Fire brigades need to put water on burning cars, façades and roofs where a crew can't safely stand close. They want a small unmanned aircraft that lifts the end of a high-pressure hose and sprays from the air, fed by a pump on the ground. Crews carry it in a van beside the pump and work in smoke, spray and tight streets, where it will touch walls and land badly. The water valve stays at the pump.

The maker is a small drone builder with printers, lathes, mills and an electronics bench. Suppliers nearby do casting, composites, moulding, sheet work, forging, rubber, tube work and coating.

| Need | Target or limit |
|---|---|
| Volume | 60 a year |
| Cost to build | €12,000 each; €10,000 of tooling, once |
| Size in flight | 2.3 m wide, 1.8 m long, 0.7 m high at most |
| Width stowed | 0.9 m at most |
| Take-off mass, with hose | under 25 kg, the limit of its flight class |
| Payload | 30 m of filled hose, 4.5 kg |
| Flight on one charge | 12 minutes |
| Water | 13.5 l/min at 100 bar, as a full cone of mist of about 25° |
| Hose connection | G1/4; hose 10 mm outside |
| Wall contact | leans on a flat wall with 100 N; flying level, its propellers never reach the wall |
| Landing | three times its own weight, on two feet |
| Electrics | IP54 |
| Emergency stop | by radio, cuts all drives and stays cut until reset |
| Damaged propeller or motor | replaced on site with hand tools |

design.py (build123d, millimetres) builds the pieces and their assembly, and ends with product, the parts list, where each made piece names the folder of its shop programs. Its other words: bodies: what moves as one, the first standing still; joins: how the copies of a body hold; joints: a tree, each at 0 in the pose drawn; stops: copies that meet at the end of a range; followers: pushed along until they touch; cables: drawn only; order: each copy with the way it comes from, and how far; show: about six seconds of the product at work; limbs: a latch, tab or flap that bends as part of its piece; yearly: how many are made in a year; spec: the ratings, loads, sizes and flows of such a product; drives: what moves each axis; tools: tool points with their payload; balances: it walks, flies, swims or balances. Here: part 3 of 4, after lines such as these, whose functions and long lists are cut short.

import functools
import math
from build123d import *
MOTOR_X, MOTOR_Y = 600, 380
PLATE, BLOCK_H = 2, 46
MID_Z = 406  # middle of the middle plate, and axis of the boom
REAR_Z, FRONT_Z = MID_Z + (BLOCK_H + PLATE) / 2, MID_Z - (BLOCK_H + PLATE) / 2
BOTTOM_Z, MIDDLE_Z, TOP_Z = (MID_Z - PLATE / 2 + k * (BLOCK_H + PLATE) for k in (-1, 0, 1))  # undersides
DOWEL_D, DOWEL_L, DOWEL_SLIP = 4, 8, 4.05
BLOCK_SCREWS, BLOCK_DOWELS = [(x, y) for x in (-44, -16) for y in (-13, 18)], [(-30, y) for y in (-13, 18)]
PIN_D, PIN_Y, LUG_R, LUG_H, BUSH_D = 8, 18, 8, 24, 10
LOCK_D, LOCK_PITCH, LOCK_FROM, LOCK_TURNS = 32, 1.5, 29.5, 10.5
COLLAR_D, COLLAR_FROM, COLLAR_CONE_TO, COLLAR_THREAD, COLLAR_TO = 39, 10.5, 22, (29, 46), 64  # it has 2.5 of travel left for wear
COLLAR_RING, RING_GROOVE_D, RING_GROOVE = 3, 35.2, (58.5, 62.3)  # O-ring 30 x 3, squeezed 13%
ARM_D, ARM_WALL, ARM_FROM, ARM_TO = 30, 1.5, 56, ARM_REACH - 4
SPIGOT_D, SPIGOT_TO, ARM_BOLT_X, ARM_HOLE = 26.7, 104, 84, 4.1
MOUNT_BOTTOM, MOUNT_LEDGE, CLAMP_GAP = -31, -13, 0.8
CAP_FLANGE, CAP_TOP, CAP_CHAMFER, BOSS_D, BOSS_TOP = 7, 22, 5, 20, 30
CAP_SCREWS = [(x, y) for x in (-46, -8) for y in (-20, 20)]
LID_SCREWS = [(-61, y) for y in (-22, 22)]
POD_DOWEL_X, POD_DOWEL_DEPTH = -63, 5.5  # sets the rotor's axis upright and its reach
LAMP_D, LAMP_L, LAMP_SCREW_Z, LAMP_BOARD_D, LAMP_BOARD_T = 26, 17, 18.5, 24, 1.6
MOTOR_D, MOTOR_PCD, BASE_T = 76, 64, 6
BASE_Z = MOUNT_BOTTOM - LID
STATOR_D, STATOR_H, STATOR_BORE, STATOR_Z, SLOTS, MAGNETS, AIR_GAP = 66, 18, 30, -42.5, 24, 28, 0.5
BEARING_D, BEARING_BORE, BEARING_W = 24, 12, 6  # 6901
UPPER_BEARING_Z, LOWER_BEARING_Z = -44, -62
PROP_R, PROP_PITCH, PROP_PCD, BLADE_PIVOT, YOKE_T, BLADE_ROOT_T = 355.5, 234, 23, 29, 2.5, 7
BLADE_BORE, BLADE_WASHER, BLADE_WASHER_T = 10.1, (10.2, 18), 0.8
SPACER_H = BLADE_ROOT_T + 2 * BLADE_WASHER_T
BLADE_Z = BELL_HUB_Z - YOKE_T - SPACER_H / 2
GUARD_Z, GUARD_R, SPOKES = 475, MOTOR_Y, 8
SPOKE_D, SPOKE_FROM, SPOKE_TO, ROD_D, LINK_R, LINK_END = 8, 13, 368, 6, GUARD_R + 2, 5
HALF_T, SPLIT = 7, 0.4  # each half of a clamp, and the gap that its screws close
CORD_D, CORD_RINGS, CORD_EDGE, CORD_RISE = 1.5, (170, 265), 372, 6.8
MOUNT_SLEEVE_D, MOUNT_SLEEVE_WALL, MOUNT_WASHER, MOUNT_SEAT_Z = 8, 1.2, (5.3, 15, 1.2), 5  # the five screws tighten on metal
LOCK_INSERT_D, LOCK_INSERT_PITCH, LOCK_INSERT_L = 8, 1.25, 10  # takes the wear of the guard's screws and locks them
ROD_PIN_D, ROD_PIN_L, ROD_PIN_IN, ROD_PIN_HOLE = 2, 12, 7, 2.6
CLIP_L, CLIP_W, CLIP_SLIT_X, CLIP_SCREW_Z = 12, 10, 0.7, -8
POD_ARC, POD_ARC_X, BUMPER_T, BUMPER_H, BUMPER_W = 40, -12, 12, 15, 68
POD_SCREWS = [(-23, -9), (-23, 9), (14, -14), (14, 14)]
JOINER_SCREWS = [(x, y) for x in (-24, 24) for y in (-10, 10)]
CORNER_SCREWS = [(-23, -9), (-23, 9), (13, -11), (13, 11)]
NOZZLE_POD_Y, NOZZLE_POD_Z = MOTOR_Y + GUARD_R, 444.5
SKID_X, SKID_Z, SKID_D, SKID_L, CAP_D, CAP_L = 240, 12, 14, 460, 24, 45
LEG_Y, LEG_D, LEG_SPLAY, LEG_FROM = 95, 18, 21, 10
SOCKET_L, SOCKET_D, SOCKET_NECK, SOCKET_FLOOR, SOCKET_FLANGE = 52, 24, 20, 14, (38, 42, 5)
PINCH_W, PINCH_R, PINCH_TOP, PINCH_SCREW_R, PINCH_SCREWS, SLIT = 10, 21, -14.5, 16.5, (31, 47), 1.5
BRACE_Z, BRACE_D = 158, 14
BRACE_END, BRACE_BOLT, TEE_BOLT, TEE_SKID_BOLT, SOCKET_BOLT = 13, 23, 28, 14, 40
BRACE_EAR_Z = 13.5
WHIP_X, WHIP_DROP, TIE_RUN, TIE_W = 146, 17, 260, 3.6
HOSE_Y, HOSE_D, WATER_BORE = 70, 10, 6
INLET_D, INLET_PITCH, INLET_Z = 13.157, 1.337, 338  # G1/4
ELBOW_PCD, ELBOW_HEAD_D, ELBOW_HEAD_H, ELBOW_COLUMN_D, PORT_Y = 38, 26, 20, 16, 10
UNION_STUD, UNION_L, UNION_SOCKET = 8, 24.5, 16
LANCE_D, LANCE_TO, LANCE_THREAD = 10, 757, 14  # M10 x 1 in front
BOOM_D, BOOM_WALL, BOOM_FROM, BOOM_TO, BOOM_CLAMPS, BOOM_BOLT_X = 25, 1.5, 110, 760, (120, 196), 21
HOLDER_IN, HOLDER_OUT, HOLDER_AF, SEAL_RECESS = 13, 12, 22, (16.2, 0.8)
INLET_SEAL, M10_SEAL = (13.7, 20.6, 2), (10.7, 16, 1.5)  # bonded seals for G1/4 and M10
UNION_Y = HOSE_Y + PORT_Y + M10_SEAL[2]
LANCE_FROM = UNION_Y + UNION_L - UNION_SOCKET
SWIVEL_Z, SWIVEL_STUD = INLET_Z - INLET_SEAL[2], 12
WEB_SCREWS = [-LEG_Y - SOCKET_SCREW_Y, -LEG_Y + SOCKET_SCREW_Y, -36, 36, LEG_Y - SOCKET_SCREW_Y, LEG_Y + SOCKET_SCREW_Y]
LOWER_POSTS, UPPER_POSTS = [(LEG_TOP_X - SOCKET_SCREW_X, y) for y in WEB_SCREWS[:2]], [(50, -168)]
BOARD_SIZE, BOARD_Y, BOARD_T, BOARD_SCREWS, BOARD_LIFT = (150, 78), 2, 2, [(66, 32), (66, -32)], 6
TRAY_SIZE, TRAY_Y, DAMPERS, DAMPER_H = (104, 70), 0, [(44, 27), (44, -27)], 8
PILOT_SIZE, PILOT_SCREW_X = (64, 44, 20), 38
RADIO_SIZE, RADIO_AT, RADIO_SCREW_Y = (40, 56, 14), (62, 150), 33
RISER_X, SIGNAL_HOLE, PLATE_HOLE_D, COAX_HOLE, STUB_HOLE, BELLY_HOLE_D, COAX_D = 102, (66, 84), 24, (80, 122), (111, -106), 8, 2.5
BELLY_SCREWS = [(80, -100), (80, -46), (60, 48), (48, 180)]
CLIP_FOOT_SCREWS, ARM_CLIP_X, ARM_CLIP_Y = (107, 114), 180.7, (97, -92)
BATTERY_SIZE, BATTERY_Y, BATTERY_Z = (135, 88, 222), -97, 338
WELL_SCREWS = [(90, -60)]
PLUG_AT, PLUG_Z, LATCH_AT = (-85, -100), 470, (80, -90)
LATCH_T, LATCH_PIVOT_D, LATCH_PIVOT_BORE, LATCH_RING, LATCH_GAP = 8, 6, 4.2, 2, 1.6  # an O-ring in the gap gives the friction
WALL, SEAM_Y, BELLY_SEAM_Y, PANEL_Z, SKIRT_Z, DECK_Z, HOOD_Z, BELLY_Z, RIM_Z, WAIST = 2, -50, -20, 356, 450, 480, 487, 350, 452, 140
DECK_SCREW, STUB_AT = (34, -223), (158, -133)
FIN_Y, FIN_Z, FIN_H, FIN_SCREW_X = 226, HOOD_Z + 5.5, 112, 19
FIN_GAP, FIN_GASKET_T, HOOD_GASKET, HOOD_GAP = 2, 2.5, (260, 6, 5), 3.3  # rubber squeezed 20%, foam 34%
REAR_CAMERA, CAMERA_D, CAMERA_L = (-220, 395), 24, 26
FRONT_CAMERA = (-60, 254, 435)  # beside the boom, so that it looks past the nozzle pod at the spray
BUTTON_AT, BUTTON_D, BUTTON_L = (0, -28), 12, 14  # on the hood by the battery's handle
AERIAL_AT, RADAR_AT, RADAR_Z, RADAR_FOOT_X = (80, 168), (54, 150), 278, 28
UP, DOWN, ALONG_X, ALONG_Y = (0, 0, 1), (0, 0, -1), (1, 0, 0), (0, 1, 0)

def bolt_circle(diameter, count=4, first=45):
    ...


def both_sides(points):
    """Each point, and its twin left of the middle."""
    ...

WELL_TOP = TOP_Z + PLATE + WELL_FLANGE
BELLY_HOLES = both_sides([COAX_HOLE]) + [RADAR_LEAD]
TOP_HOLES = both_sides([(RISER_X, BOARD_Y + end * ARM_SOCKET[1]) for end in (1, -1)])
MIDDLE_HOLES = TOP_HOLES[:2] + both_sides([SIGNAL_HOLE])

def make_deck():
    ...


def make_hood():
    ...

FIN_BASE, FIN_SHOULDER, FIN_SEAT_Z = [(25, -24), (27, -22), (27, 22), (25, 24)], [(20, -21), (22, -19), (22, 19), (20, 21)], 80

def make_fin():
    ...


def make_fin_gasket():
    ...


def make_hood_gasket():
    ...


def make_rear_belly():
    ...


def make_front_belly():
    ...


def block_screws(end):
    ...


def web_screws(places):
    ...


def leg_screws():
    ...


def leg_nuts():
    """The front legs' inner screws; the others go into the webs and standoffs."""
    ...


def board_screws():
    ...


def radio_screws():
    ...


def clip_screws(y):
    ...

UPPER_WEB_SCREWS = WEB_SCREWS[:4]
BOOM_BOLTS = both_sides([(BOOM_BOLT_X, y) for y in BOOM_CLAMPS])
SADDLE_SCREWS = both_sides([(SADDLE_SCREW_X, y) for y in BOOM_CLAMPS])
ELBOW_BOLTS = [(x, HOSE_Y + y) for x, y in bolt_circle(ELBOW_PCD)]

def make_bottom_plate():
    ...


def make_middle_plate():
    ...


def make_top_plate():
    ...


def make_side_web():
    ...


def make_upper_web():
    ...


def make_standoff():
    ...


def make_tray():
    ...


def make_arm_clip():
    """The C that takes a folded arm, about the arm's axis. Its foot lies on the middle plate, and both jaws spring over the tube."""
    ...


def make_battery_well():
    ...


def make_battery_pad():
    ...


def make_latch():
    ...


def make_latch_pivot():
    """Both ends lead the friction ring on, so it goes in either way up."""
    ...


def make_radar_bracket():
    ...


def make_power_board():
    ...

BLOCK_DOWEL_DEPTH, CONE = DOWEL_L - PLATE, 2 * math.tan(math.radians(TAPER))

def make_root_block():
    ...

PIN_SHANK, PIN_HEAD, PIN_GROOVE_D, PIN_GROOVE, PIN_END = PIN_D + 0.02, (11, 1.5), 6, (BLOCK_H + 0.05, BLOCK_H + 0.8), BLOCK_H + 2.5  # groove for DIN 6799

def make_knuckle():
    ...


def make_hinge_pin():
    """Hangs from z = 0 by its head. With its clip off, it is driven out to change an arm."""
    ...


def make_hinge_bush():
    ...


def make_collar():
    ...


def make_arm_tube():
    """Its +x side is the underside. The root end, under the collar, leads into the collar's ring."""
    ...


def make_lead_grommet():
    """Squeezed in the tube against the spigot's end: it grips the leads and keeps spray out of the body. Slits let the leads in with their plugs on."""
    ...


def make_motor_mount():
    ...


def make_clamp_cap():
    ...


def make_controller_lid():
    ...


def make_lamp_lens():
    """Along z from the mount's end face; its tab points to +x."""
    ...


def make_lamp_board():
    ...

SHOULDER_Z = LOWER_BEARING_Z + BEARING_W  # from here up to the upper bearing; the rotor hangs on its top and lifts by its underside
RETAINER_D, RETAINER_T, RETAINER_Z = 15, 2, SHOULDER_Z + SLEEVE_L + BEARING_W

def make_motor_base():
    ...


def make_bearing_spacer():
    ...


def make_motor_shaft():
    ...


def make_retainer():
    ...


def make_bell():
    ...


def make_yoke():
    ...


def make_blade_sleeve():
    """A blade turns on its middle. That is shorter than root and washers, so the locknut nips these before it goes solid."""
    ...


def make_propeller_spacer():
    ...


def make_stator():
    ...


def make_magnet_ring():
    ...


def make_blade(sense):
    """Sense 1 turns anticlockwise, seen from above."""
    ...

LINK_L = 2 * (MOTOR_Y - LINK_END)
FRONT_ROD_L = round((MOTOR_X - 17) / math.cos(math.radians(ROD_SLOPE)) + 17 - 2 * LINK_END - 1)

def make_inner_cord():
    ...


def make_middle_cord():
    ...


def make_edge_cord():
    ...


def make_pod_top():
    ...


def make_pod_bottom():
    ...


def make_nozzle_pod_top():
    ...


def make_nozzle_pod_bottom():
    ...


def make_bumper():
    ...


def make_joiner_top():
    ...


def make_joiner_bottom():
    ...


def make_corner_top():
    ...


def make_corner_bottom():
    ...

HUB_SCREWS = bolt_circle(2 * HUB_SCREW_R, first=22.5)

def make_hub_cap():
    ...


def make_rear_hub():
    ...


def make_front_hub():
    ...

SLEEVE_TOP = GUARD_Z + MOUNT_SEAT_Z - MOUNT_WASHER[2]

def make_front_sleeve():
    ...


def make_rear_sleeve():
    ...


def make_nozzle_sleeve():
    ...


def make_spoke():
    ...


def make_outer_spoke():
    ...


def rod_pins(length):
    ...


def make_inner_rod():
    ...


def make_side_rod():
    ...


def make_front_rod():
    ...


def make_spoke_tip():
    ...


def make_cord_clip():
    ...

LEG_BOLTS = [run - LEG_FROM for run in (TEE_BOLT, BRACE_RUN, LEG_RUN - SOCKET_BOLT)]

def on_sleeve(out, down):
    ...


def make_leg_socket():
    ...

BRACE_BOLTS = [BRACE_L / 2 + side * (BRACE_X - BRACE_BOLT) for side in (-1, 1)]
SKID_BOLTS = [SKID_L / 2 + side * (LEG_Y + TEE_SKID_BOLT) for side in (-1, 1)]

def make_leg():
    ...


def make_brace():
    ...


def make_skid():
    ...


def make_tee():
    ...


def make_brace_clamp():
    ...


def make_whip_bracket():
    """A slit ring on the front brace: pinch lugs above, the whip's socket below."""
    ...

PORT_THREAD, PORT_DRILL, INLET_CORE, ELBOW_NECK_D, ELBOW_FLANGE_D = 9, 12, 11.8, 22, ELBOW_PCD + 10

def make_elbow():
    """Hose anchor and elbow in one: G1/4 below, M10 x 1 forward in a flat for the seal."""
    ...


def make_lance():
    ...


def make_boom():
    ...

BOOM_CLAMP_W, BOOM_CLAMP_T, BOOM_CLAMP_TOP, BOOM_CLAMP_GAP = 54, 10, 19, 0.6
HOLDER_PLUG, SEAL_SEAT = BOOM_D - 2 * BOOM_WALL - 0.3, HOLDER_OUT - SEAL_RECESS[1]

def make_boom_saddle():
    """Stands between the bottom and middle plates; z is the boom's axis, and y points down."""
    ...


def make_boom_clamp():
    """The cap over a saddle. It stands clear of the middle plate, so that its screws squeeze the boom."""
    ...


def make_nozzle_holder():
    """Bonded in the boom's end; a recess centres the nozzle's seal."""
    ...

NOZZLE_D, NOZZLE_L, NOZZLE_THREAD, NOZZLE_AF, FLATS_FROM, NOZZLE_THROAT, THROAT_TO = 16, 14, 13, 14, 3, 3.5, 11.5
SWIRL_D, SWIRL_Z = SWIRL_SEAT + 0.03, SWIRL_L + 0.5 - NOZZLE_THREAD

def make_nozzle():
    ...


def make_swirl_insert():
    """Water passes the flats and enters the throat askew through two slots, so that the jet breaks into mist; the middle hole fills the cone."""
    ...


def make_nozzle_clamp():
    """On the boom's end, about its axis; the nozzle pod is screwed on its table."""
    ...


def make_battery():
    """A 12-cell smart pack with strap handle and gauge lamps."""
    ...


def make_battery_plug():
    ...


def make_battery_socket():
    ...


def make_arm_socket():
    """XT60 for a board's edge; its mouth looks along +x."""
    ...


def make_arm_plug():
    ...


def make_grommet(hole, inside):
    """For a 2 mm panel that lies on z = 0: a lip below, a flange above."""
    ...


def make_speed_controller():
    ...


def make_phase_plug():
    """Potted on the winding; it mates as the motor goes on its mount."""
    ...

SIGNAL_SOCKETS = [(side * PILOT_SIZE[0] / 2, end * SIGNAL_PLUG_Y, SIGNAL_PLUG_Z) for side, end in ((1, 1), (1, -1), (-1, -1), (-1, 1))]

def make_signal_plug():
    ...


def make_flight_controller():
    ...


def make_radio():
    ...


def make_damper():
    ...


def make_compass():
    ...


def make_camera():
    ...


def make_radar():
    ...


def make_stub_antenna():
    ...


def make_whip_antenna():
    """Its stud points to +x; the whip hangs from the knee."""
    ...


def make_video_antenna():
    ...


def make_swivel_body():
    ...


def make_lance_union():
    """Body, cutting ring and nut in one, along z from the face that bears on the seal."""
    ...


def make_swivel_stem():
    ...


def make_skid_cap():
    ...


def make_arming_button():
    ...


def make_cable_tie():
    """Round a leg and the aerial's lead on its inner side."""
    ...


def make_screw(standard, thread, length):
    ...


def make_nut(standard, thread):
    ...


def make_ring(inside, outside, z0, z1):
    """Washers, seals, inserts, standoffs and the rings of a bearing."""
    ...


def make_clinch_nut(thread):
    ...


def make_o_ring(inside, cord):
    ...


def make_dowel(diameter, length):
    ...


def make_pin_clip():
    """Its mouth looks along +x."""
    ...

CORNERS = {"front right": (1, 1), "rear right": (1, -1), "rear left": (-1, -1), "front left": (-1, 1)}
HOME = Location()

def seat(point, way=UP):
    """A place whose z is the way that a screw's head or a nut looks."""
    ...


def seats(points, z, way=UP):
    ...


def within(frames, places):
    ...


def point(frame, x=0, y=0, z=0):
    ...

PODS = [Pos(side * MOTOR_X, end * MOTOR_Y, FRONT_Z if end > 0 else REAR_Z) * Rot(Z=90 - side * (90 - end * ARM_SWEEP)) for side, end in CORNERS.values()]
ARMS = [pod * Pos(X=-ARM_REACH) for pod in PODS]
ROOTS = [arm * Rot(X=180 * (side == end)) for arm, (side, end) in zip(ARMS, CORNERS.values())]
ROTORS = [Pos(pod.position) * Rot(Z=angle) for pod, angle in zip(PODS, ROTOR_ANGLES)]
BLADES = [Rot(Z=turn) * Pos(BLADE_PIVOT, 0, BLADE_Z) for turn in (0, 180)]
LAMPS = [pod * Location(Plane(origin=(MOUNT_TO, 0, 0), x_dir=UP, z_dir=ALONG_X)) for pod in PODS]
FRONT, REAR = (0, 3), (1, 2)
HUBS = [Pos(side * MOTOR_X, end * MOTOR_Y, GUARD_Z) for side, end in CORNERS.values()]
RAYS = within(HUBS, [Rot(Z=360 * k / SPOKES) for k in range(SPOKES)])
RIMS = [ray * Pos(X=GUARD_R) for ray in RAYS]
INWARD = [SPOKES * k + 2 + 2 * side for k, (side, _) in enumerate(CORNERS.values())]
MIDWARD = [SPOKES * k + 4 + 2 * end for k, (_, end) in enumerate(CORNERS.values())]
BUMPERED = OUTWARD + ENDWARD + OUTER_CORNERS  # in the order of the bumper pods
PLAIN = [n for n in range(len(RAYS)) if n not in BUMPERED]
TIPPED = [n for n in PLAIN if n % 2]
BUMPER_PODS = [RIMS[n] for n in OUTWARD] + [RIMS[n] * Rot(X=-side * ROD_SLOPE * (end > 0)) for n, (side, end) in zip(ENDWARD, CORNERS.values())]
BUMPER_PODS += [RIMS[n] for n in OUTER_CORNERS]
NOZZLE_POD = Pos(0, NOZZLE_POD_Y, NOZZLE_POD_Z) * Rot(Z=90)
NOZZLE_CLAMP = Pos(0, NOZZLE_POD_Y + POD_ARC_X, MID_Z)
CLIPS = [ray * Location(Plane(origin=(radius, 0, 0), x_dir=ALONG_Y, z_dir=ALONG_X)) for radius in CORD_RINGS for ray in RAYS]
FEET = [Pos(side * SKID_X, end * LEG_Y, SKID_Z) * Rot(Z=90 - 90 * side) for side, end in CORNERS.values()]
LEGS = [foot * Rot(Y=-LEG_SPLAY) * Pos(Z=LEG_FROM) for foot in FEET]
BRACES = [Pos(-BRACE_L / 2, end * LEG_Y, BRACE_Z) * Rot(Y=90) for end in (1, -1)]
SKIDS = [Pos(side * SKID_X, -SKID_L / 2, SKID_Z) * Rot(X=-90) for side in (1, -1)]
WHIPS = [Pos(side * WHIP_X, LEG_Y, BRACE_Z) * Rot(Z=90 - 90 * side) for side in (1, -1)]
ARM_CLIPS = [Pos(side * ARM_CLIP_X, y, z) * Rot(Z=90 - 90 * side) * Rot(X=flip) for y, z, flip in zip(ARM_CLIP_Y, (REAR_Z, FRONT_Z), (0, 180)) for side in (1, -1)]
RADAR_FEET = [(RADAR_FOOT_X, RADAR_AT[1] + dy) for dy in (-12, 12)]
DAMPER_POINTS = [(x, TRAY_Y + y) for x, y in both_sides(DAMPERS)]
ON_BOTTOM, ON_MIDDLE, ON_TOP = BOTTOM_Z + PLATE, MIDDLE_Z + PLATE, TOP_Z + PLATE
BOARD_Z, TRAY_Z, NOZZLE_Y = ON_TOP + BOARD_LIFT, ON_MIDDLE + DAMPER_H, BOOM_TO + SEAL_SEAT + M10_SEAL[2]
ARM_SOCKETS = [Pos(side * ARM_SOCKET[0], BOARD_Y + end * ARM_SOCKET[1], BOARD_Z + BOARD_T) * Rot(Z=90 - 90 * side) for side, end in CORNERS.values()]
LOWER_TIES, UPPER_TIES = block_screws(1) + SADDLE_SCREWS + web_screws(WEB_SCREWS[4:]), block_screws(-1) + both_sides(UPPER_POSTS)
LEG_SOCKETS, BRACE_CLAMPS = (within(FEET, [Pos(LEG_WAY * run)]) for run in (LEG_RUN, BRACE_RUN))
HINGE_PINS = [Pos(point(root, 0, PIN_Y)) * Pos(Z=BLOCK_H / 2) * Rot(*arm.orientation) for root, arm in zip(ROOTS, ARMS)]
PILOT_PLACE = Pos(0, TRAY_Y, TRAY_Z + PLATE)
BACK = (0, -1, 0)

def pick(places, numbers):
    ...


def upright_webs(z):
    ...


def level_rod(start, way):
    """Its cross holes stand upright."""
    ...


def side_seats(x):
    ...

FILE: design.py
def gear_seats(way):
    """Bolt heads (way 1) or nuts (way -1) on the brace sockets and the skids."""
    return (within(BRACES, [seat((0, way * (BRACE_D / 2 + 3), z), (0, way, 0)) for z in BRACE_BOLTS])
            + within(SKIDS, [seat((way * (SKID_D / 2 + 3), 0, z), (way, 0, 0)) for z in SKID_BOLTS]))


PLACES = {
    "Bottom plate": [Pos(Z=BOTTOM_Z)], "Middle plate": [Pos(Z=MIDDLE_Z)], "Top plate": [Pos(Z=TOP_Z)],
    "Side web": upright_webs(FRONT_Z), "Upper web": upright_webs(REAR_Z), "Web bolt": seats(web_screws(UPPER_WEB_SCREWS), ON_TOP),
    "Standoff": seats(both_sides(LOWER_POSTS), ON_BOTTOM) + seats(both_sides(UPPER_POSTS), ON_MIDDLE),
    "Bottom screw": seats(block_screws(1) + SADDLE_SCREWS + web_screws(WEB_SCREWS[2:4]) + ELBOW_BOLTS, BOTTOM_Z, DOWN),
    "Middle screw": seats(LOWER_TIES + both_sides(LOWER_POSTS), ON_MIDDLE) + seats(UPPER_TIES, MIDDLE_Z, DOWN),
    "Top screw": seats(UPPER_TIES, ON_TOP),
    "Leg clinch nut": seats(leg_nuts(), ON_BOTTOM),
    "Belly clinch nut": seats(both_sides(BELLY_SCREWS), ON_BOTTOM),
    "Radio clinch nut": seats(radio_screws(), MIDDLE_Z, DOWN),
    "Tray clinch nut": seats(both_sides([(PILOT_SCREW_X, TRAY_Y)]), TRAY_Z, DOWN),
    "Well clinch nut": seats(both_sides(WELL_SCREWS), TOP_Z, DOWN),
    "Board standoff": seats(board_screws(), TOP_Z),
    "Plate grommet": seats(MIDDLE_HOLES, MIDDLE_Z) + seats(TOP_HOLES, TOP_Z), "Belly grommet": seats(BELLY_HOLES, BELLY_Z) + seats(BELLY_HOLES, BOTTOM_Z),
    "Coax grommet": seats(both_sides([STUB_HOLE]), TOP_Z),
    "Power board": [Pos(0, BOARD_Y, BOARD_Z)], "Arm socket": ARM_SOCKETS, "Arm plug": ARM_SOCKETS,
    "Board screw": seats(board_screws(), BOARD_Z + BOARD_T),
    "Damper": seats(DAMPER_POINTS, ON_MIDDLE),
    "Damper nut": seats(DAMPER_POINTS, MIDDLE_Z, DOWN) + seats(DAMPER_POINTS, TRAY_Z + PLATE),
    "Tray": [Pos(0, TRAY_Y, TRAY_Z)],
    "Flight controller": [PILOT_PLACE], "Signal plug": [PILOT_PLACE * Pos(at) for at in SIGNAL_SOCKETS],
    "Radio": [Pos(-RADIO_AT[0], RADIO_AT[1], ON_MIDDLE)], "Heading receiver": [Pos(*RADIO_AT, ON_MIDDLE)],
    "Unit screw": seats(radio_screws(), ON_MIDDLE + 2.5) + seats(both_sides([(PILOT_SCREW_X, TRAY_Y)]), TRAY_Z + PLATE + 2.5),
    "Arm clip": ARM_CLIPS,
    "Arm clip screw": seats(clip_screws(ARM_CLIP_Y[0]), MIDDLE_Z, DOWN) + seats(clip_screws(ARM_CLIP_Y[1]), ON_MIDDLE),
    "Battery well": [HOME], "Battery pad": [Pos(0, BATTERY_Y, BATTERY_Z - 2)], "Battery": [Pos(0, BATTERY_Y, BATTERY_Z)],
    "Battery plug": [Pos(*PLUG_AT, PLUG_Z)], "Battery socket": [Pos(*PLUG_AT, PLUG_Z)],
    "Latch": [Pos(*LATCH_AT, WELL_TOP)], "Latch insert": seats([LATCH_AT], WELL_TOP),
    "Latch pivot": seats([LATCH_AT], WELL_TOP), "Latch ring": seats([LATCH_AT], WELL_TOP + LATCH_T + LATCH_GAP / 2),
    "Latch washer": seats([LATCH_AT], WELL_TOP + LATCH_T + LATCH_GAP), "Latch screw": seats([LATCH_AT], WELL_TOP + LATCH_T + LATCH_GAP + 0.8),
    "Well screw": seats(both_sides(WELL_SCREWS), WELL_TOP + 2.5),
    "Hood gasket": [Pos(0, SEAM_Y + 0.5 + HOOD_GASKET[1] / 2, ON_TOP)],
    "Deck": [HOME], "Hood": [HOME], "Rear belly": [HOME], "Front belly": [HOME],
    "Fin": [Pos(0, FIN_Y, FIN_Z)], "Fin gasket": [Pos(0, FIN_Y, FIN_Z - (FIN_GAP + FIN_GASKET_T) / 2)], "Compass": [Pos(0, FIN_Y, FIN_Z + FIN_SEAT_Z)],
    "Fin insert": seats(both_sides([(FIN_SCREW_X, FIN_Y)]), FIN_Z - FIN_GAP, DOWN),
    "Fin screw": seats(both_sides([(FIN_SCREW_X, FIN_Y)]), FIN_Z - 5, DOWN),
    "Belly screw": seats(both_sides(BELLY_SCREWS), BELLY_Z, DOWN),
    "Shell insert": seats(both_sides([DECK_SCREW]), RIM_Z) + side_seats(WAIST - WALL),
    "Shell screw": seats(both_sides([DECK_SCREW]), RIM_Z + 2.5) + side_seats(WAIST),
    "Camera": [seat((0, *REAR_CAMERA), BACK), seat(FRONT_CAMERA, ALONG_Y)],
    "Arming button": seats([BUTTON_AT], HOOD_Z), "Button nut": seats([BUTTON_AT], HOOD_Z - WALL, DOWN),
    "Radar bracket": [Pos(RADAR_FOOT_X, RADAR_AT[1])], "Radar": [Pos(*RADAR_AT, RADAR_Z)],
    "Radar insert": seats(RADAR_FEET, BELLY_Z),
    "Radar screw": seats([(RADAR_AT[0], RADAR_AT[1] + dy) for dy in (-13, 13)], RADAR_Z + 3) + seats(RADAR_FEET, BELLY_Z + WALL),
    "Stub antenna": seats(both_sides([STUB_AT]), DECK_Z),
    "Video antenna": [Pos(x, y, BELLY_Z) for x, y in both_sides([AERIAL_AT])],
    "Whip antenna": within(WHIPS, [Pos(-6, 0, -WHIP_DROP)]),
    "Antenna nut": seats(both_sides([STUB_AT]), DECK_Z - 2 * WALL, DOWN) + seats(both_sides([AERIAL_AT]), BELLY_Z + WALL) + within(WHIPS,
        [seat((-2, 0, -WHIP_DROP), ALONG_X)]),
    "Whip bracket": WHIPS, "Whip screw": within(WHIPS, [seat((0, -6, 16), BACK)]),
    "Cable tie": within(pick(LEGS, FRONT), [Pos(Z=TIE_RUN)]),
    "Leg socket": LEG_SOCKETS,
    "Pinch screw": within(LEG_SOCKETS, [seat(on_sleeve(PINCH_SCREW_R, down) + Vector(0, PINCH_W / 2), ALONG_Y) for down in PINCH_SCREWS]),
    "Socket screw": seats(leg_screws(), BOTTOM_Z - SOCKET_FLANGE[2], DOWN),
    "Leg": LEGS, "Brace": BRACES, "Skid": SKIDS, "Tee": FEET,
    "Brace clamp": BRACE_CLAMPS, "Brace screw": within(BRACE_CLAMPS, [seat((-BRACE_BOLT, PINCH_W / 2, z), ALONG_Y) for z in (BRACE_EAR_Z, -BRACE_EAR_Z)]),
    "Skid cap": within(SKIDS, [Rot(X=180), Pos(Z=SKID_L)]),
    "Leg bolt": within(LEGS, [seat((0, LEG_D / 2 + 3, z), ALONG_Y) for z in LEG_BOLTS]),
    "Gear bolt": gear_seats(1),
    "Gear nut": within(LEGS, [seat((0, -LEG_D / 2 - 3, z), BACK) for z in LEG_BOLTS]) + gear_seats(-1),
    "Elbow": [Pos(Y=HOSE_Y)], "Swivel body": [Pos(0, HOSE_Y, SWIVEL_Z)], "Swivel stem": [Pos(0, HOSE_Y, SWIVEL_Z)],
    "Inlet seal": [Pos(0, HOSE_Y, SWIVEL_Z)], "Nozzle seal": [seat((0, BOOM_TO + SEAL_SEAT, MID_Z), ALONG_Y)],
    "Union seal": [seat((0, HOSE_Y + PORT_Y, MID_Z), ALONG_Y)], "Lance union": [seat((0, UNION_Y, MID_Z), ALONG_Y)],
    "Swirl insert": [seat((0, NOZZLE_Y + SWIRL_Z, MID_Z), ALONG_Y)],
    "Lance": [seat((0, LANCE_FROM, MID_Z), ALONG_Y)], "Boom": [seat((0, BOOM_FROM, MID_Z), ALONG_Y)],
    "Nozzle holder": [seat((0, BOOM_TO, MID_Z), ALONG_Y)], "Nozzle": [seat((0, NOZZLE_Y, MID_Z), ALONG_Y)],
    "Boom clamp": [Pos(0, y, MID_Z) * Rot(X=90) for y in BOOM_CLAMPS], "Boom saddle": [Pos(0, y, MID_Z) * Rot(X=-90) for y in BOOM_CLAMPS],
    "Boom bolt": seats(BOOM_BOLTS, MID_Z + BOOM_CLAMP_TOP),
    "Nozzle clamp": [NOZZLE_CLAMP], "Nozzle clamp screw": [NOZZLE_CLAMP * seat((7, y, -22), ALONG_X) for y in (-6, 6)],
    "Nozzle clamp insert": [NOZZLE_CLAMP * Pos(Z=NOZZLE_POD_Z - HALF_T - MID_Z)],
    "Root block": ROOTS, "Knuckle": ROOTS, "Collar": ROOTS,

    "Hinge bush": within(ROOTS, [Pos(Y=PIN_Y)]), "Hinge pin": HINGE_PINS, "Pin clip": within(HINGE_PINS, [Pos(Z=-PIN_GROOVE[1]) * Rot(Z=180)]),
    "Block dowel": [Pos(*point(root, *at)[:2], MIDDLE_Z - BLOCK_DOWEL_DEPTH * (k in FRONT)) for k, root in enumerate(ROOTS) for at in BLOCK_DOWELS],
    "Collar ring": within(ROOTS, [seat((sum(RING_GROOVE) / 2, 0, 0), ALONG_X)]),
    "Arm tube": within(ARMS, [Pos(X=ARM_FROM) * Rot(Y=90)]),
    "Lead grommet": within(ARMS, [Location(Plane(origin=(SPIGOT_TO, 0, 0), x_dir=ALONG_Y, z_dir=ALONG_X))]),
    "Arm bolt": within(ARMS, [seat((ARM_BOLT_X, 0, way * ARM_D / 2), (0, 0, way)) for way in (1, -1)]),
    "Pod dowel": within(PODS, [Pos(POD_DOWEL_X, 0, -ARM_D / 2 - POD_DOWEL_DEPTH)]), "Guard insert": within(PODS, [Pos(Z=BOSS_TOP)]), "Phase plug": PODS,
    "Motor mount": PODS, "Clamp cap": PODS, "Speed controller": PODS, "Motor base": PODS,
    "Cap screw": within(PODS, seats(CAP_SCREWS, CAP_FLANGE)),
    "Controller lid": within(PODS, [Pos(Z=BASE_Z)]), "Lid screw": within(PODS, seats(LID_SCREWS, BASE_Z, DOWN)),
    "Motor screw": within(PODS, seats(bolt_circle(MOTOR_PCD), MOUNT_LEDGE)),
    "Front lens": pick(LAMPS, FRONT), "Rear lens": pick(LAMPS, REAR),
    "Lamp board": within(LAMPS, [Pos(Z=0.4)]), "Lamp screw": within(LAMPS, [Pos(LAMP_SCREW_Z, 0, 3)]),
    "Stator": within(PODS, [Pos(Z=STATOR_Z - STATOR_H)]),
    "Upper bearing": within(PODS, [Pos(Z=UPPER_BEARING_Z)]), "Lower bearing": within(PODS, [Pos(Z=LOWER_BEARING_Z)]),
    "Upper race": within(PODS, [Pos(Z=RETAINER_Z - BEARING_W)]), "Lower race": within(PODS, [Pos(Z=LOWER_BEARING_Z)]),
    "Bearing spacer": within(PODS, [Pos(Z=SHOULDER_Z)]),
    "Magnet ring": ROTORS, "Bell": ROTORS, "Motor shaft": ROTORS,
    "Retainer": within(ROTORS, [Pos(Z=RETAINER_Z)]), "Retainer screw": within(ROTORS, [Pos(Z=RETAINER_Z + RETAINER_T)]),
    "Upper yoke": within(ROTORS, [Pos(Z=BLADE_Z + SPACER_H / 2)]), "Lower yoke": within(ROTORS, [Pos(Z=BLADE_Z - SPACER_H / 2 - YOKE_T)]),
    "Propeller spacer": within(ROTORS, [Pos(Z=BLADE_Z - SPACER_H / 2)]),
    "Propeller screw": within(ROTORS, seats(bolt_circle(PROP_PCD), BLADE_Z - SPACER_H / 2 - YOKE_T, DOWN)),
    "Anticlockwise blade": within(ROTORS[::2], BLADES), "Clockwise blade": within(ROTORS[1::2], BLADES),
    "Blade sleeve": within(ROTORS, BLADES),
    "Upper blade washer": within(within(ROTORS, BLADES), [Pos(Z=BLADE_ROOT_T / 2)]),
    "Lower blade washer": within(within(ROTORS, BLADES), [Pos(Z=-SPACER_H / 2)]),
    "Blade bolt": within(within(ROTORS, BLADES), [Pos(Z=SPACER_H / 2 + YOKE_T)]),
    "Blade nut": within(within(ROTORS, BLADES), [seat((0, 0, -SPACER_H / 2 - YOKE_T), DOWN)]),
    "Front hub": pick(HUBS, FRONT), "Rear hub": pick(HUBS, REAR), "Hub cap": HUBS,
    "Hub screw": within(HUBS, seats(HUB_SCREWS, 3.5)),
    "Front guard screw": within(pick(HUBS, FRONT), [Pos(Z=MOUNT_SEAT_Z)]), "Rear guard screw": within(pick(HUBS, REAR), [Pos(Z=MOUNT_SEAT_Z)]),
    "Nozzle pod screw": [NOZZLE_POD * Pos(POD_ARC_X, 0, HALF_T + MOUNT_WASHER[2])],
    "Front sleeve": within(pick(PODS, FRONT), [Pos(Z=BOSS_TOP)]), "Rear sleeve": within(pick(PODS, REAR), [Pos(Z=BOSS_TOP)]),
    "Nozzle sleeve": [NOZZLE_POD * Pos(POD_ARC_X, 0, -HALF_T)],
    "Guard washer": within(HUBS, [Pos(Z=SLEEVE_TOP - GUARD_Z)]) + [NOZZLE_POD * Pos(POD_ARC_X, 0, HALF_T)],
    "Spoke": within(pick(RAYS, PLAIN), [Pos(X=SPOKE_FROM) * Rot(Y=90)]),
    "Outer spoke": within(pick(RAYS, BUMPERED), [Pos(X=SPOKE_FROM) * Rot(Y=90)]),
    "Spoke tip": pick(RIMS, TIPPED),
    "Cord clip": CLIPS, "Cord clip screw": within(CLIPS, [seat((CLIP_W / 2, CLIP_SCREW_Z, 0), ALONG_X)]),
    "Inner cord": within(HUBS, [Pos(Z=CORD_RISE)]), "Middle cord": within(HUBS, [Pos(Z=CORD_RISE)]), "Edge cord": HUBS,
    "Pod top": BUMPER_PODS, "Pod bottom": BUMPER_PODS, "Nozzle pod top": [NOZZLE_POD], "Nozzle pod bottom": [NOZZLE_POD],
    "Bumper": BUMPER_PODS + [NOZZLE_POD],
    "Joiner top": pick(RIMS, MIDWARD[::3]), "Joiner bottom": pick(RIMS, MIDWARD[::3]),
    "Corner top": pick(RIMS, INWARD), "Corner bottom": pick(RIMS, INWARD),
    "Pod screw": (within(BUMPER_PODS + [NOZZLE_POD], seats(POD_SCREWS, 3.5)) + within(pick(RIMS, MIDWARD[::3]), seats(JOINER_SCREWS, 3.5))
                  + within(pick(RIMS, INWARD), seats(CORNER_SCREWS, 3.5))),
    "Inner rod": [level_rod((side * (MOTOR_X - LINK_R), -LINK_L / 2, GUARD_Z), ALONG_Y) for side in (1, -1)],
    "Side rod": [level_rod((side * (MOTOR_X + LINK_R), -LINK_L / 2, GUARD_Z), ALONG_Y) for side in (1, -1)],
    "Front rod": [BUMPER_PODS[4 + k] * level_rod((LINK_R - GUARD_R, side * LINK_END, 0), (0, side, 0)) for k, side in zip(FRONT, (1, -1))],
}
RODS = {"Inner rod": LINK_L, "Side rod": LINK_L, "Front rod": FRONT_ROD_L}
PLACES["Rod pin"] = [pin for name, length in RODS.items() for pin in within(PLACES[name], [seat((-ROD_PIN_L / 2, 0, z), ALONG_X) for z in rod_pins(length)])]


def copies(name, piece):
    return [piece.moved(place) for place in PLACES[name]]


if __name__ == "__main__":
    assembly = Compound(children=[
        *copies("Bottom plate", make_bottom_plate()),  # Bottom plate
        *copies("Middle plate", make_middle_plate()),  # Middle plate
        *copies("Top plate", make_top_plate()),  # Top plate
        *copies("Side web", make_side_web()),  # Side web
        *copies("Upper web", make_upper_web()),  # Upper web
        *copies("Web bolt", make_screw("ISO4762", 4, 60)),  # Web bolt
        *copies("Standoff", make_standoff()),  # Standoff
        *copies("Bottom screw", make_screw("ISO7380", 4, 8)),  # Bottom screw
        *copies("Middle screw", make_screw("ISO7380", 4, 8)),  # Middle screw
        *copies("Top screw", make_screw("ISO7380", 4, 8)),  # Top screw
        *copies("Leg clinch nut", make_clinch_nut(4)),  # Leg clinch nut
        *copies("Belly clinch nut", make_clinch_nut(3)),  # Belly clinch nut
        *copies("Radio clinch nut", make_clinch_nut(3)),  # Radio clinch nut
        *copies("Tray clinch nut", make_clinch_nut(3)),  # Tray clinch nut
        *copies("Well clinch nut", make_clinch_nut(3)),  # Well clinch nut
        *copies("Board standoff", make_ring(3, 4.2, 0, PLATE + BOARD_LIFT)),  # Board standoff
        *copies("Plate grommet", make_grommet(PLATE_HOLE_D, 18)),  # Plate grommet
        *copies("Belly grommet", make_grommet(BELLY_HOLE_D, COAX_D)),  # Belly grommet
        *copies("Coax grommet", make_grommet(BELLY_HOLE_D, COAX_D)),  # Coax grommet
        *copies("Power board", make_power_board()),  # Power board
        *copies("Arm socket", make_arm_socket()),  # Arm socket
        *copies("Arm plug", make_arm_plug()),  # Arm plug
        *copies("Board screw", make_screw("ISO7380", 3, 6)),  # Board screw
        *copies("Damper", make_damper()),  # Damper
        *copies("Damper nut", make_nut("ISO10511", 3)),  # Damper nut
        *copies("Tray", make_tray()),  # Tray
        *copies("Flight controller", make_flight_controller()),  # Flight controller
        *copies("Signal plug", make_signal_plug()),  # Signal plug
        *copies("Radio", make_radio()),  # Radio
        *copies("Heading receiver", make_radio()),  # Heading receiver
        *copies("Unit screw", make_screw("ISO7380", 3, 6)),  # Unit screw
        *copies("Arm clip", make_arm_clip()),  # Arm clip
        *copies("Arm clip screw", make_screw("TAPPING", 2.9, 9.5)),  # Arm clip screw
        *copies("Battery well", make_battery_well()),  # Battery well
        *copies("Battery pad", make_battery_pad()),  # Battery pad
        *copies("Battery", make_battery()),  # Battery
        *copies("Battery plug", make_battery_plug()),  # Battery plug
        *copies("Battery socket", make_battery_socket()),  # Battery socket
        *copies("Latch", make_latch()),  # Latch
        *copies("Latch insert", make_ring(4, 5, -6, 0)),  # Latch insert
        *copies("Latch pivot", make_latch_pivot()),  # Latch pivot
        *copies("Latch ring", make_o_ring(LATCH_PIVOT_D, LATCH_RING)),  # Latch ring
        *copies("Latch washer", make_ring(4.3, 9, 0, 0.8)),  # Latch washer
        *copies("Latch screw", make_screw("ISO7380", 4, 16)),  # Latch screw
        *copies("Well screw", make_screw("ISO7380", 3, 10)),  # Well screw
        *copies("Hood gasket", make_hood_gasket()),  # Hood gasket
        *copies("Deck", make_deck()),  # Deck
        *copies("Hood", make_hood()),  # Hood
        *copies("Rear belly", make_rear_belly()),  # Rear belly
        *copies("Front belly", make_front_belly()),  # Front belly
        *copies("Fin", make_fin()),  # Fin
        *copies("Fin gasket", make_fin_gasket()),  # Fin gasket
        *copies("Compass", make_compass()),  # Compass
        *copies("Fin insert", make_ring(3, 4, -6, 0)),  # Fin insert
        *copies("Fin screw", make_screw("ISO7380", 3, 8)),  # Fin screw
        *copies("Belly screw", make_screw("ISO7380", 3, 12)),  # Belly screw
        *copies("Shell insert", make_ring(3, 4, -6, 0)),  # Shell insert
        *copies("Shell screw", make_screw("ISO7380", 3, 8)),  # Shell screw
        *copies("Camera", make_camera()),  # Camera
        *copies("Arming button", make_arming_button()),  # Arming button
        *copies("Button nut", make_nut("ISO4035", BUTTON_D)),  # Button nut
        *copies("Radar bracket", make_radar_bracket()),  # Radar bracket
        *copies("Radar", make_radar()),  # Radar
        *copies("Radar insert", make_ring(3, 4, -6, 0)),  # Radar insert
        *copies("Radar screw", make_screw("ISO7380", 3, 8)),  # Radar screw
        *copies("Stub antenna", make_stub_antenna()),  # Stub antenna
        *copies("Video antenna", make_video_antenna()),  # Video antenna
        *copies("Whip antenna", make_whip_antenna()),  # Whip antenna
        *copies("Antenna nut", make_nut("ISO4035", 6)),  # Antenna nut
        *copies("Whip bracket", make_whip_bracket()),  # Whip bracket
        *copies("Whip screw", make_screw("TAPPING", 2.9, 13)),  # Whip screw
        *copies("Cable tie", make_cable_tie()),  # Cable tie
        *copies("Leg socket", make_leg_socket()),  # Leg socket
        *copies("Socket screw", make_screw("ISO4762", 4, 14)),  # Socket screw
        *copies("Pinch screw", make_screw("ISO4762", 3, 10)),  # Pinch screw
        *copies("Leg", make_leg()),  # Leg
        *copies("Brace", make_brace()),  # Brace
        *copies("Skid", make_skid()),  # Skid
        *copies("Tee", make_tee()),  # Tee
        *copies("Brace clamp", make_brace_clamp()),  # Brace clamp
        *copies("Brace screw", make_screw("TAPPING", 2.2, 9.5)),  # Brace screw
        *copies("Skid cap", make_skid_cap()),  # Skid cap
        *copies("Leg bolt", make_screw("ISO7380", 3, 30)),  # Leg bolt
        *copies("Gear bolt", make_screw("ISO7380", 3, 25)),  # Gear bolt
        *copies("Gear nut", make_nut("ISO10511", 3)),  # Gear nut
        *copies("Elbow", make_elbow()),  # Elbow
        *copies("Swivel body", make_swivel_body()),  # Swivel body
        *copies("Swivel stem", make_swivel_stem()),  # Swivel stem
        *copies("Inlet seal", make_ring(*INLET_SEAL[:2], 0, INLET_SEAL[2])),  # Inlet seal
        *copies("Nozzle seal", make_ring(*M10_SEAL[:2], 0, M10_SEAL[2])),  # Nozzle seal
        *copies("Union seal", make_ring(*M10_SEAL[:2], 0, M10_SEAL[2])),  # Union seal
        *copies("Lance union", make_lance_union()),  # Lance union
        *copies("Lance", make_lance()),  # Lance
        *copies("Boom", make_boom()),  # Boom
        *copies("Nozzle holder", make_nozzle_holder()),  # Nozzle holder
        *copies("Nozzle", make_nozzle()),  # Nozzle
        *copies("Swirl insert", make_swirl_insert()),  # Swirl insert
        *copies("Boom clamp", make_boom_clamp()),  # Boom clamp
        *copies("Boom saddle", make_boom_saddle()),  # Boom saddle
        *copies("Boom bolt", make_screw("ISO4762", 4, 25)),  # Boom bolt
        *copies("Nozzle clamp", make_nozzle_clamp()),  # Nozzle clamp
        *copies("Nozzle clamp screw", make_screw("TAPPING", 2.9, 13)),  # Nozzle clamp screw
        *copies("Nozzle clamp insert", make_ring(5, 6, -8, 0)),  # Nozzle clamp insert
        *copies("Root block", make_root_block()),  # Root block
        *copies("Block dowel", make_dowel(DOWEL_D, DOWEL_L)),  # Block dowel
        *copies("Knuckle", make_knuckle()),  # Knuckle
        *copies("Collar", make_collar()),  # Collar
        *copies("Collar ring", make_o_ring(ARM_D, COLLAR_RING)),  # Collar ring
        *copies("Hinge bush", make_hinge_bush()),  # Hinge bush
        *copies("Hinge pin", make_hinge_pin()),  # Hinge pin
        *copies("Pin clip", make_pin_clip()),  # Pin clip
        *copies("Arm tube", make_arm_tube()),  # Arm tube
        *copies("Lead grommet", make_lead_grommet()),  # Lead grommet
        *copies("Arm bolt", make_screw("ISO7380", 4, 5)),  # Arm bolt
        *copies("Motor mount", make_motor_mount()),  # Motor mount
        *copies("Pod dowel", make_dowel(DOWEL_D, DOWEL_L)),  # Pod dowel
        *copies("Clamp cap", make_clamp_cap()),  # Clamp cap
        *copies("Guard insert", make_ring(5, LOCK_INSERT_D, -LOCK_INSERT_L, 0)),  # Guard insert
        *copies("Speed controller", make_speed_controller()),  # Speed controller
        *copies("Motor base", make_motor_base()),  # Motor base
        *copies("Cap screw", make_screw("ISO4762", 3, 14)),  # Cap screw
        *copies("Controller lid", make_controller_lid()),  # Controller lid
        *copies("Lid screw", make_screw("ISO7380", 3, 8)),  # Lid screw
        *copies("Motor screw", make_screw("ISO4762", 4, 25)),  # Motor screw
        *copies("Front lens", make_lamp_lens()),  # Front lens
        *copies("Rear lens", make_lamp_lens()),  # Rear lens
        *copies("Lamp board", make_lamp_board()),  # Lamp board
        *copies("Lamp screw", make_screw("ISO7380", 3, 10)),  # Lamp screw
        *copies("Stator", make_stator()),  # Stator
        *copies("Phase plug", make_phase_plug()),  # Phase plug
        *copies("Upper bearing", make_ring(16.4, BEARING_D, 0, BEARING_W)),  # Upper bearing
        *copies("Lower bearing", make_ring(16.4, BEARING_D, 0, BEARING_W)),  # Lower bearing
        *copies("Upper race", make_ring(BEARING_BORE, 15.8, 0, BEARING_W)),  # Upper race
        *copies("Lower race", make_ring(BEARING_BORE, 15.8, 0, BEARING_W)),  # Lower race
        *copies("Bearing spacer", make_bearing_spacer()),  # Bearing spacer
        *copies("Magnet ring", make_magnet_ring()),  # Magnet ring
        *copies("Bell", make_bell()),  # Bell
        *copies("Motor shaft", make_motor_shaft()),  # Motor shaft
        *copies("Retainer", make_retainer()),  # Retainer
        *copies("Retainer screw", make_screw("ISO7380", 4, 10)),  # Retainer screw
        *copies("Upper yoke", make_yoke()),  # Upper yoke
        *copies("Lower yoke", make_yoke()),  # Lower yoke
        *copies("Propeller spacer", make_propeller_spacer()),  # Propeller spacer
        *copies("Propeller screw", make_screw("ISO4762", 3, 20)),  # Propeller screw
        *copies("Anticlockwise blade", make_blade(1)),  # Anticlockwise blade
        *copies("Clockwise blade", make_blade(-1)),  # Clockwise blade
        *copies("Blade sleeve", make_blade_sleeve()),  # Blade sleeve
        *copies("Upper blade washer", make_ring(*BLADE_WASHER, 0, BLADE_WASHER_T)),  # Upper blade washer
        *copies("Lower blade washer", make_ring(*BLADE_WASHER, 0, BLADE_WASHER_T)),  # Lower blade washer
        *copies("Blade bolt", make_screw("ISO7380", 6, 22)),  # Blade bolt
        *copies("Blade nut", make_nut("ISO10511", 6)),  # Blade nut
        *copies("Front hub", make_front_hub()),  # Front hub
        *copies("Rear hub", make_rear_hub()),  # Rear hub
        *copies("Hub cap", make_hub_cap()),  # Hub cap
        *copies("Hub screw", make_screw("TAPPING", 2.2, 9.5)),  # Hub screw
        *copies("Front sleeve", make_front_sleeve()),  # Front sleeve
        *copies("Rear sleeve", make_rear_sleeve()),  # Rear sleeve
        *copies("Nozzle sleeve", make_nozzle_sleeve()),  # Nozzle sleeve
        *copies("Guard washer", make_ring(*MOUNT_WASHER[:2], 0, MOUNT_WASHER[2])),  # Guard washer
        *copies("Front guard screw", make_screw("ISO4762", 5, 80)),  # Front guard screw
        *copies("Rear guard screw", make_screw("ISO4762", 5, 30)),  # Rear guard screw
        *copies("Nozzle pod screw", make_screw("ISO4762", 5, 25)),  # Nozzle pod screw
        *copies("Outer spoke", make_outer_spoke()),  # Outer spoke
        *copies("Spoke", make_spoke()),  # Spoke
        *copies("Spoke tip", make_spoke_tip()),  # Spoke tip
        *copies("Cord clip", make_cord_clip()),  # Cord clip
        *copies("Cord clip screw", make_screw("TAPPING", 2.2, 9.5)),  # Cord clip screw
        *copies("Inner cord", make_inner_cord()),  # Inner cord
        *copies("Middle cord", make_middle_cord()),  # Middle cord
        *copies("Edge cord", make_edge_cord()),  # Edge cord
        *copies("Pod top", make_pod_top()),  # Pod top
        *copies("Pod bottom", make_pod_bottom()),  # Pod bottom
        *copies("Nozzle pod top", make_nozzle_pod_top()),  # Nozzle pod top
        *copies("Nozzle pod bottom", make_nozzle_pod_bottom()),  # Nozzle pod bottom
        *copies("Bumper", make_bumper()),  # Bumper
        *copies("Joiner top", make_joiner_top()),  # Joiner top
        *copies("Joiner bottom", make_joiner_bottom()),  # Joiner bottom
        *copies("Corner top", make_corner_top()),  # Corner top
        *copies("Corner bottom", make_corner_bottom()),  # Corner bottom
        *copies("Pod screw", make_screw("TAPPING", 2.2, 9.5)),  # Pod screw
        *copies("Inner rod", make_inner_rod()),  # Inner rod
        *copies("Side rod", make_side_rod()),  # Side rod
        *copies("Front rod", make_front_rod()),  # Front rod
        *copies("Rod pin", make_dowel(ROD_PIN_D, ROD_PIN_L)),  # Rod pin
    ])


# ---- The product
HARD_ALLOY, ALLOY = "aluminium 7075-T6", "aluminium 6061-T6"
ANODISED, BLACK, ORANGE = "black anodised", "black plastic", "#e8541a paint"
MADE = [  # material, finish, pieces
    (HARD_ALLOY, ANODISED, ["Controller lid", "Root block", "Knuckle", "Collar", "Bell", "Spoke", "Outer spoke", "Inner rod", "Side rod", "Front rod", "Upper yoke", "Lower yoke"]),
    (ALLOY, ANODISED, ["Bottom plate", "Middle plate", "Top plate", "Tray", "Side web", "Upper web", "Standoff", "Motor mount", "Clamp cap", "Motor base",
        "Propeller spacer", "Bearing spacer", "Leg socket", "Boom clamp", "Boom saddle", "Arm tube", "Leg", "Brace", "Skid", "Boom", "Front sleeve", "Rear sleeve",
        "Nozzle sleeve"]),
    ("phosphor bronze", "bronze", ["Hinge bush"]),
    ("stainless steel 303", "stainless steel", ["Motor shaft", "Retainer", "Blade sleeve", "Latch pivot", "Elbow", "Nozzle holder", "Nozzle", "Swirl insert"]),
    ("stainless steel 17-4PH", "stainless steel", ["Hinge pin"]),
    ("stainless steel 304", "stainless steel", ["Lance"]),
    ("PA12", ORANGE, ["Deck", "Hood", "Fin"]),
    ("PA12", BLACK, ["Rear belly", "Front belly", "Battery well", "Latch", "Arm clip", "Radar bracket", "Tee", "Brace clamp", "Whip bracket", "Nozzle clamp",
        "Front hub", "Rear hub", "Hub cap", "Spoke tip", "Pod top", "Pod bottom", "Nozzle pod top", "Nozzle pod bottom", "Joiner top", "Joiner bottom",
        "Corner top", "Corner bottom"]),
    ("PA6", BLACK, ["Cord clip"]),
    ("foam", "#d0142c plastic", ["Bumper"]),
    ("foam", "black rubber", ["Hood gasket"]),
    ("rubber EPDM", "black rubber", ["Fin gasket", "Battery pad", "Lead grommet"]),
    ("PC", "#f4a0a0 plastic", ["Front lens"]),
    ("PC", "#a8f0cc plastic", ["Rear lens"]),
    ("FR4", "green plastic", ["Power board", "Lamp board"]),
]
SHARED_FOLDERS = {"Upper yoke": "yoke", "Lower yoke": "yoke", "Front lens": "lamp_lens", "Rear lens": "lamp_lens"}
STANDARD = {
    "ISO7380 M4x8 stainless patch-locked": ["Bottom screw", "Middle screw", "Top screw"],
    "ISO7380 M3x6 stainless patch-locked": ["Board screw", "Unit screw"],
    "TAPPING 2.9x9.5 stainless": ["Arm clip screw"],
    "ISO7380 M4x10 stainless patch-locked": ["Retainer screw"],
    "ISO7380 M4x16 stainless patch-locked": ["Latch screw"],
    "ISO7380 M3x10 stainless patch-locked": ["Well screw", "Lamp screw"],
    "ISO7380 M3x12 stainless patch-locked": ["Belly screw"],
    "ISO7380 M3x8 stainless patch-locked": ["Fin screw", "Shell screw", "Radar screw", "Lid screw"],
    "TAPPING 2.9x13 stainless": ["Whip screw", "Nozzle clamp screw"],
    "ISO4762 M4x14 stainless patch-locked": ["Socket screw"],
    "ISO4762 M4x60 stainless patch-locked": ["Web bolt"],
    "ISO4762 M3x10 stainless patch-locked": ["Pinch screw"],
    "ISO7380 M3x30 stainless": ["Leg bolt"],
    "ISO7380 M3x25 stainless": ["Gear bolt"],
    "ISO4762 M4x25 stainless patch-locked": ["Boom bolt", "Motor screw"],
    "ISO7380 M4x5 stainless patch-locked": ["Arm bolt"],
    "ISO4762 M3x14 stainless patch-locked": ["Cap screw"],
    "ISO4762 M3x20 stainless patch-locked": ["Propeller screw"],
    "ISO7380 M6x22 stainless": ["Blade bolt"],
    "TAPPING 2.2x9.5 stainless": ["Hub screw", "Pod screw", "Cord clip screw", "Brace screw"],
    "ISO4762 M5x80 stainless": ["Front guard screw"],
    "ISO4762 M5x30 stainless": ["Rear guard screw"],
    "ISO4762 M5x25 stainless": ["Nozzle pod screw"],
    "CLINCH M4": ["Leg clinch nut"],
    "CLINCH M3": ["Belly clinch nut", "Radio clinch nut", "Tray clinch nut", "Well clinch nut"],
    "STANDOFF M3x8": ["Board standoff"],
    "ISO10511 M3 stainless": ["Damper nut", "Gear nut"],
    "ISO10511 M6 stainless": ["Blade nut"],
    "ISO4035 M6x0.75 stainless": ["Antenna nut"],
    "INSERT M4x6": ["Latch insert"],
    "INSERT M3x6": ["Fin insert", "Shell insert", "Radar insert"],
    "INSERT M5x8 self-locking": ["Nozzle clamp insert"],
    "ISO7089 M4": ["Latch washer"],
    "ORING 6x2": ["Latch ring"],
    "ORING 30x3": ["Collar ring"],
    "BEARING 6901 2RS C3": ["Upper bearing", "Lower bearing", "Upper race", "Lower race"],
    "ISO2338 4x8": ["Block dowel", "Pod dowel"],
    "ISO2338 2x12": ["Rod pin"],
    "DIN6799 6": ["Pin clip"],
    "ISO4035 M12x0.75 stainless": ["Button nut"],
}


def thread(male, d, pitch, start, end):
    return {"male": male, "d": d, "pitch": pitch, "from": start, "to": end}


def unit(name, grams, finish=BLACK, material="ABS", threads=()):
    return {"bought": name, "grams": grams, "finish": finish, "material": material, **({"threads": list(threads)} if threads else {})}


MOTOR = "frameless outrunner motor 6618, 120 rpm/V, 44.4 V 2400 W"
SWIVEL = "high-pressure hose swivel G1/4, 250 bar, with swaged tail"
CORD = "polyethylene braid 1.5 mm"
UNITS = {
    "Stator": unit(MOTOR, 290, "copper", "copper"),
    "Magnet ring": unit(MOTOR, 150, "blackened steel", "mild steel S235"),
    "Phase plug": unit("keyed three-pole plug MR60, 30 A, 60 A peak, with seal", 4, "yellow plastic", "PA6"),
    "Speed controller": unit("potted sensorless speed controller 12S 80 A with lamp output", 80, material="aluminium 6061-T6"),
    "Anticlockwise blade": unit("folding propeller blade 28 x 9.2, anticlockwise, carbon-filled nylon", 70, "#34383e plastic", "PA6-GF30"),
    "Clockwise blade": unit("folding propeller blade 28 x 9.2, clockwise, carbon-filled nylon", 70, "#34383e plastic", "PA6-GF30"),
    "Battery": unit("smart lithium battery 12S 44.4 V 20 Ah 15C, IP54, with protection, fuse, thermistor, an output switch with enable input and a standby output",
                    4750, "#45403f plastic"),
    "Battery plug": unit("anti-spark plug AS150U with sealing ring and signal pins, 280 A peak", 25, material="PA6"),
    "Battery socket": unit("anti-spark socket for AS150U with signal pins, 280 A peak", 20, material="PA6"),
    "Arm socket": unit("keyed socket XT60PW-F, 30 A, 60 A peak", 4, "yellow plastic", "PA6"),
    "Arm plug": unit("keyed plug XT60-M, 30 A, 60 A peak", 3, "yellow plastic", "PA6"),
    "Plate grommet": unit("open grommet, bore 18, for a 24 mm hole", 2, "black rubber", "rubber EPDM"),
    **{name: unit("grommet, bore 2.5, for an 8 mm hole", 0.5, "black rubber", "rubber EPDM") for name in ("Belly grommet", "Coax grommet")},
    "Signal plug": unit("sealed keyed plug, three poles, 5 V", 1, material="PA6"),
    "Cable tie": unit("cable tie 3.6 x 100", 0.4, material="PA6"),
    "Guard washer": unit("large washer ISO 7093 M5, 5.3 x 15 x 1.2", 1.5, "stainless steel", "stainless steel 304"),
    "Guard insert": unit("self-locking keyed thread insert M5 in M8, 10 long", 2, "stainless steel", "stainless steel 304",
                         [thread(*size, (0, 0, 0), (0, 0, -LOCK_INSERT_L)) for size in ((True, LOCK_INSERT_D, LOCK_INSERT_PITCH), (False, 5, 0.8))]),
    "Lance union": unit("stainless cutting-ring union, M10 x 1 stud to 10 mm tube, 315 bar", 35, "stainless steel", "stainless steel 316",
                        [thread(True, LANCE_D, 1, (0, 0, 0), (0, 0, -UNION_STUD))]),
    "Inlet seal": unit("bonded seal G1/4, stainless with NBR lip", 2, "stainless steel", "stainless steel 304"),
    **{name: unit("bonded seal M10, stainless with NBR lip", 1, "stainless steel", "stainless steel 304") for name in ("Union seal", "Nozzle seal")},
    **{f"{level} blade washer": unit("PTFE washer 10.2 x 18 x 0.8", 0.3, "white plastic", "PTFE") for level in ("Upper", "Lower")},
    "Flight controller": unit("sealed flight controller IP67 5 V 3 W with two inertial sensors and barometer", 85, "dark grey plastic"),
    "Radio": unit("sealed control and video radio IP67 12 V 6 W with latching stop contact and standby input", 70, "dark grey plastic"),
    "Heading receiver": unit("sealed two-antenna satellite receiver IP67 5 V 1 W", 45, "dark grey plastic"),
    "Compass": unit("potted compass and satellite module 5 V 0.3 W", 15),
    "Arming button": unit("sealed latching push button M12, 5 V", 8, threads=[thread(True, BUTTON_D, 0.75, (0, 0, 0), (0, 0, -BUTTON_L))]),
    "Camera": unit("sealed camera 12 V 1 W", 22),
    "Radar": unit("sealed radar altimeter IP67 5 V 1 W", 25, threads=[thread(False, 3, 0.5, (0, y, 0), (0, y, -7)) for y in (-13, 13)]),
    "Stub antenna": unit("helical satellite antenna, stud mount", 18, threads=[thread(True, 6, 0.75, (0, 0, 0), (0, 0, -10))]),
    "Whip antenna": unit("whip antenna 2.4 GHz, stud mount", 12, threads=[thread(True, 6, 0.75, (0, 0, 0), (10, 0, 0))]),
    "Video antenna": unit("rod antenna 5.8 GHz, stud mount", 10, threads=[thread(True, 6, 0.75, (0, 0, 0), (0, 0, 8))]),
    "Damper": unit("waisted silicone gel mount 9 x 8, 0.5 N/mm, with M3 studs", 2, "black rubber", "silicone",  # the tray rings at 20 Hz; the rotors turn at 50
                   [thread(True, 3, 0.5, (0, 0, z), (0, 0, end)) for z, end in ((0, -7), (DAMPER_H, DAMPER_H + 7))]),
    "Skid cap": unit("rubber ferrule for 14 mm tube", 15, "black rubber", "rubber"),
    "Swivel body": unit(SWIVEL, 65, "stainless steel", "stainless steel 304", [thread(True, INLET_D, INLET_PITCH, (0, 0, 0), (0, 0, SWIVEL_STUD))]),
    "Swivel stem": unit(SWIVEL, 45, "stainless steel", "stainless steel 304"),
    "Inner cord": unit(CORD, 2, "white plastic", "HDPE"),
    "Middle cord": unit(CORD, 3, "white plastic", "HDPE"),
    "Edge cord": unit(CORD, 4, "white plastic", "HDPE"),
}
CUT_THREADS = {
    "Knuckle": [thread(True, LOCK_D, LOCK_PITCH, (LOCK_FROM, 0, 0), (ARM_FROM, 0, 0))],
    "Collar": [thread(False, LOCK_D, LOCK_PITCH, *((x, 0, 0) for x in COLLAR_THREAD))],
    "Clamp cap": [thread(False, LOCK_INSERT_D, LOCK_INSERT_PITCH, (0, 0, BOSS_TOP), (0, 0, ARM_D / 2))],
    "Elbow": [thread(False, LANCE_D, 1, (0, PORT_Y, MID_Z), (0, PORT_Y - PORT_THREAD, MID_Z))],
    "Lance": [thread(True, LANCE_D, 1, (0, 0, LANCE_TO - LANCE_FROM - LANCE_THREAD), (0, 0, LANCE_TO - LANCE_FROM))],
    "Nozzle holder": [thread(False, LANCE_D, 1, (0, 0, -HOLDER_IN), (0, 0, SEAL_SEAT))],
    "Nozzle": [thread(True, LANCE_D, 1, (0, 0, -NOZZLE_THREAD), (0, 0, -2))],
}
PIECES = {name: {"folder": SHARED_FOLDERS.get(name, name.lower().replace(" ", "_")), "material": material, "finish": finish} for material, finish, names in MADE
          for name in names}
PIECES |= {name: {"bought": size} for size, names in STANDARD.items() for name in names} | UNITS
for name, threads in CUT_THREADS.items():
    PIECES[name]["threads"] = threads
for name in ("Block dowel", "Pod dowel", "Rod pin", "Latch washer"):
    PIECES[name]["material"] = "stainless steel 304"


def named(name, which=None):
    """The names of a piece's copies, or of those numbered in which (from 0)."""
    return [f"{name}-{n + 1}" for n in (range(len(PLACES[name])) if which is None else which)]


def share(name, k):
    """The numbers of the copies that belong to arm k."""
    each = len(PLACES[name]) // 4
    return range(each * k, each * (k + 1))


def of_arm(k, *names):
    return [copy for name in names for copy in named(name, share(name, k))]


def by_end(k, name):
    """Arm k's copy of a piece that differs in front and at the rear, and its number."""
    return (f"Front {name}", [FRONT.index(k)]) if k in FRONT else (f"Rear {name}", [REAR.index(k)])


def blades(k):
    return ("Anticlockwise blade", "Clockwise blade")[k % 2], [k // 2 * 2, k // 2 * 2 + 1]


GUARD_PIECES = ["Front hub", "Rear hub", "Hub cap", "Hub screw", "Spoke", "Outer spoke", "Spoke tip", "Cord clip", "Cord clip screw", "Inner cord", "Middle cord", "Edge cord",
                "Pod top", "Pod bottom",
                "Nozzle pod top", "Nozzle pod bottom", "Bumper", "Joiner top", "Joiner bottom", "Corner top", "Corner bottom", "Pod screw", "Inner rod", "Side rod",
                "Front rod", "Rod pin", "Front sleeve", "Rear sleeve", "Nozzle sleeve", "Guard washer"]
BODIES = {
    "frame": ["Middle plate-1"],
    "guard": [copy for name in GUARD_PIECES for copy in named(name)],
    "nozzle pod screw": named("Nozzle pod screw"),
    "battery": ["Battery-1"],
    "plug": ["Battery plug-1"],
    "latch": ["Latch-1"],
    "hose tail": ["Swivel stem-1"],
}

for k, corner in enumerate(CORNERS):
    BODIES[f"{corner} arm"] = named(*by_end(k, "lens")) + of_arm(
        k, "Knuckle", "Hinge bush", "Arm tube", "Lead grommet", "Arm bolt", "Motor mount", "Pod dowel", "Clamp cap", "Guard insert", "Cap screw", "Speed controller",
        "Controller lid", "Lid screw", "Motor base", "Motor screw", "Lamp board", "Lamp screw", "Stator", "Phase plug", "Upper bearing", "Lower bearing")
    BODIES[f"{corner} collar"] = of_arm(k, "Collar", "Collar ring")
    BODIES |= {f"{corner} blade {n + 1}": [blade] for n, blade in enumerate(named(*blades(k)))}
    BODIES[f"{corner} rotor"] = of_arm(
        k, "Magnet ring", "Bell", "Motor shaft", "Upper race", "Bearing spacer", "Lower race", "Retainer", "Retainer screw", "Upper yoke", "Lower yoke",
        "Propeller spacer", "Propeller screw", "Blade sleeve", "Upper blade washer", "Lower blade washer", "Blade bolt", "Blade nut")
    BODIES[f"{corner} guard screw"] = named(*by_end(k, "guard screw"))


def joined(how, some, others):
    """Pairs two lists of copies; the shorter one's copies each take an equal share."""
    count = max(len(some), len(others))
    return [[some[n * len(some) // count], others[n * len(others) // count], how] for n in range(count)]


def alike(how, *pairs):
    return [join for a, b in pairs for join in joined(how, named(a), named(b))]


ALL_SPOKES = [copy for _, copy in sorted(zip(BUMPERED + PLAIN, named("Outer spoke") + named("Spoke")))]  # in the order of the rays
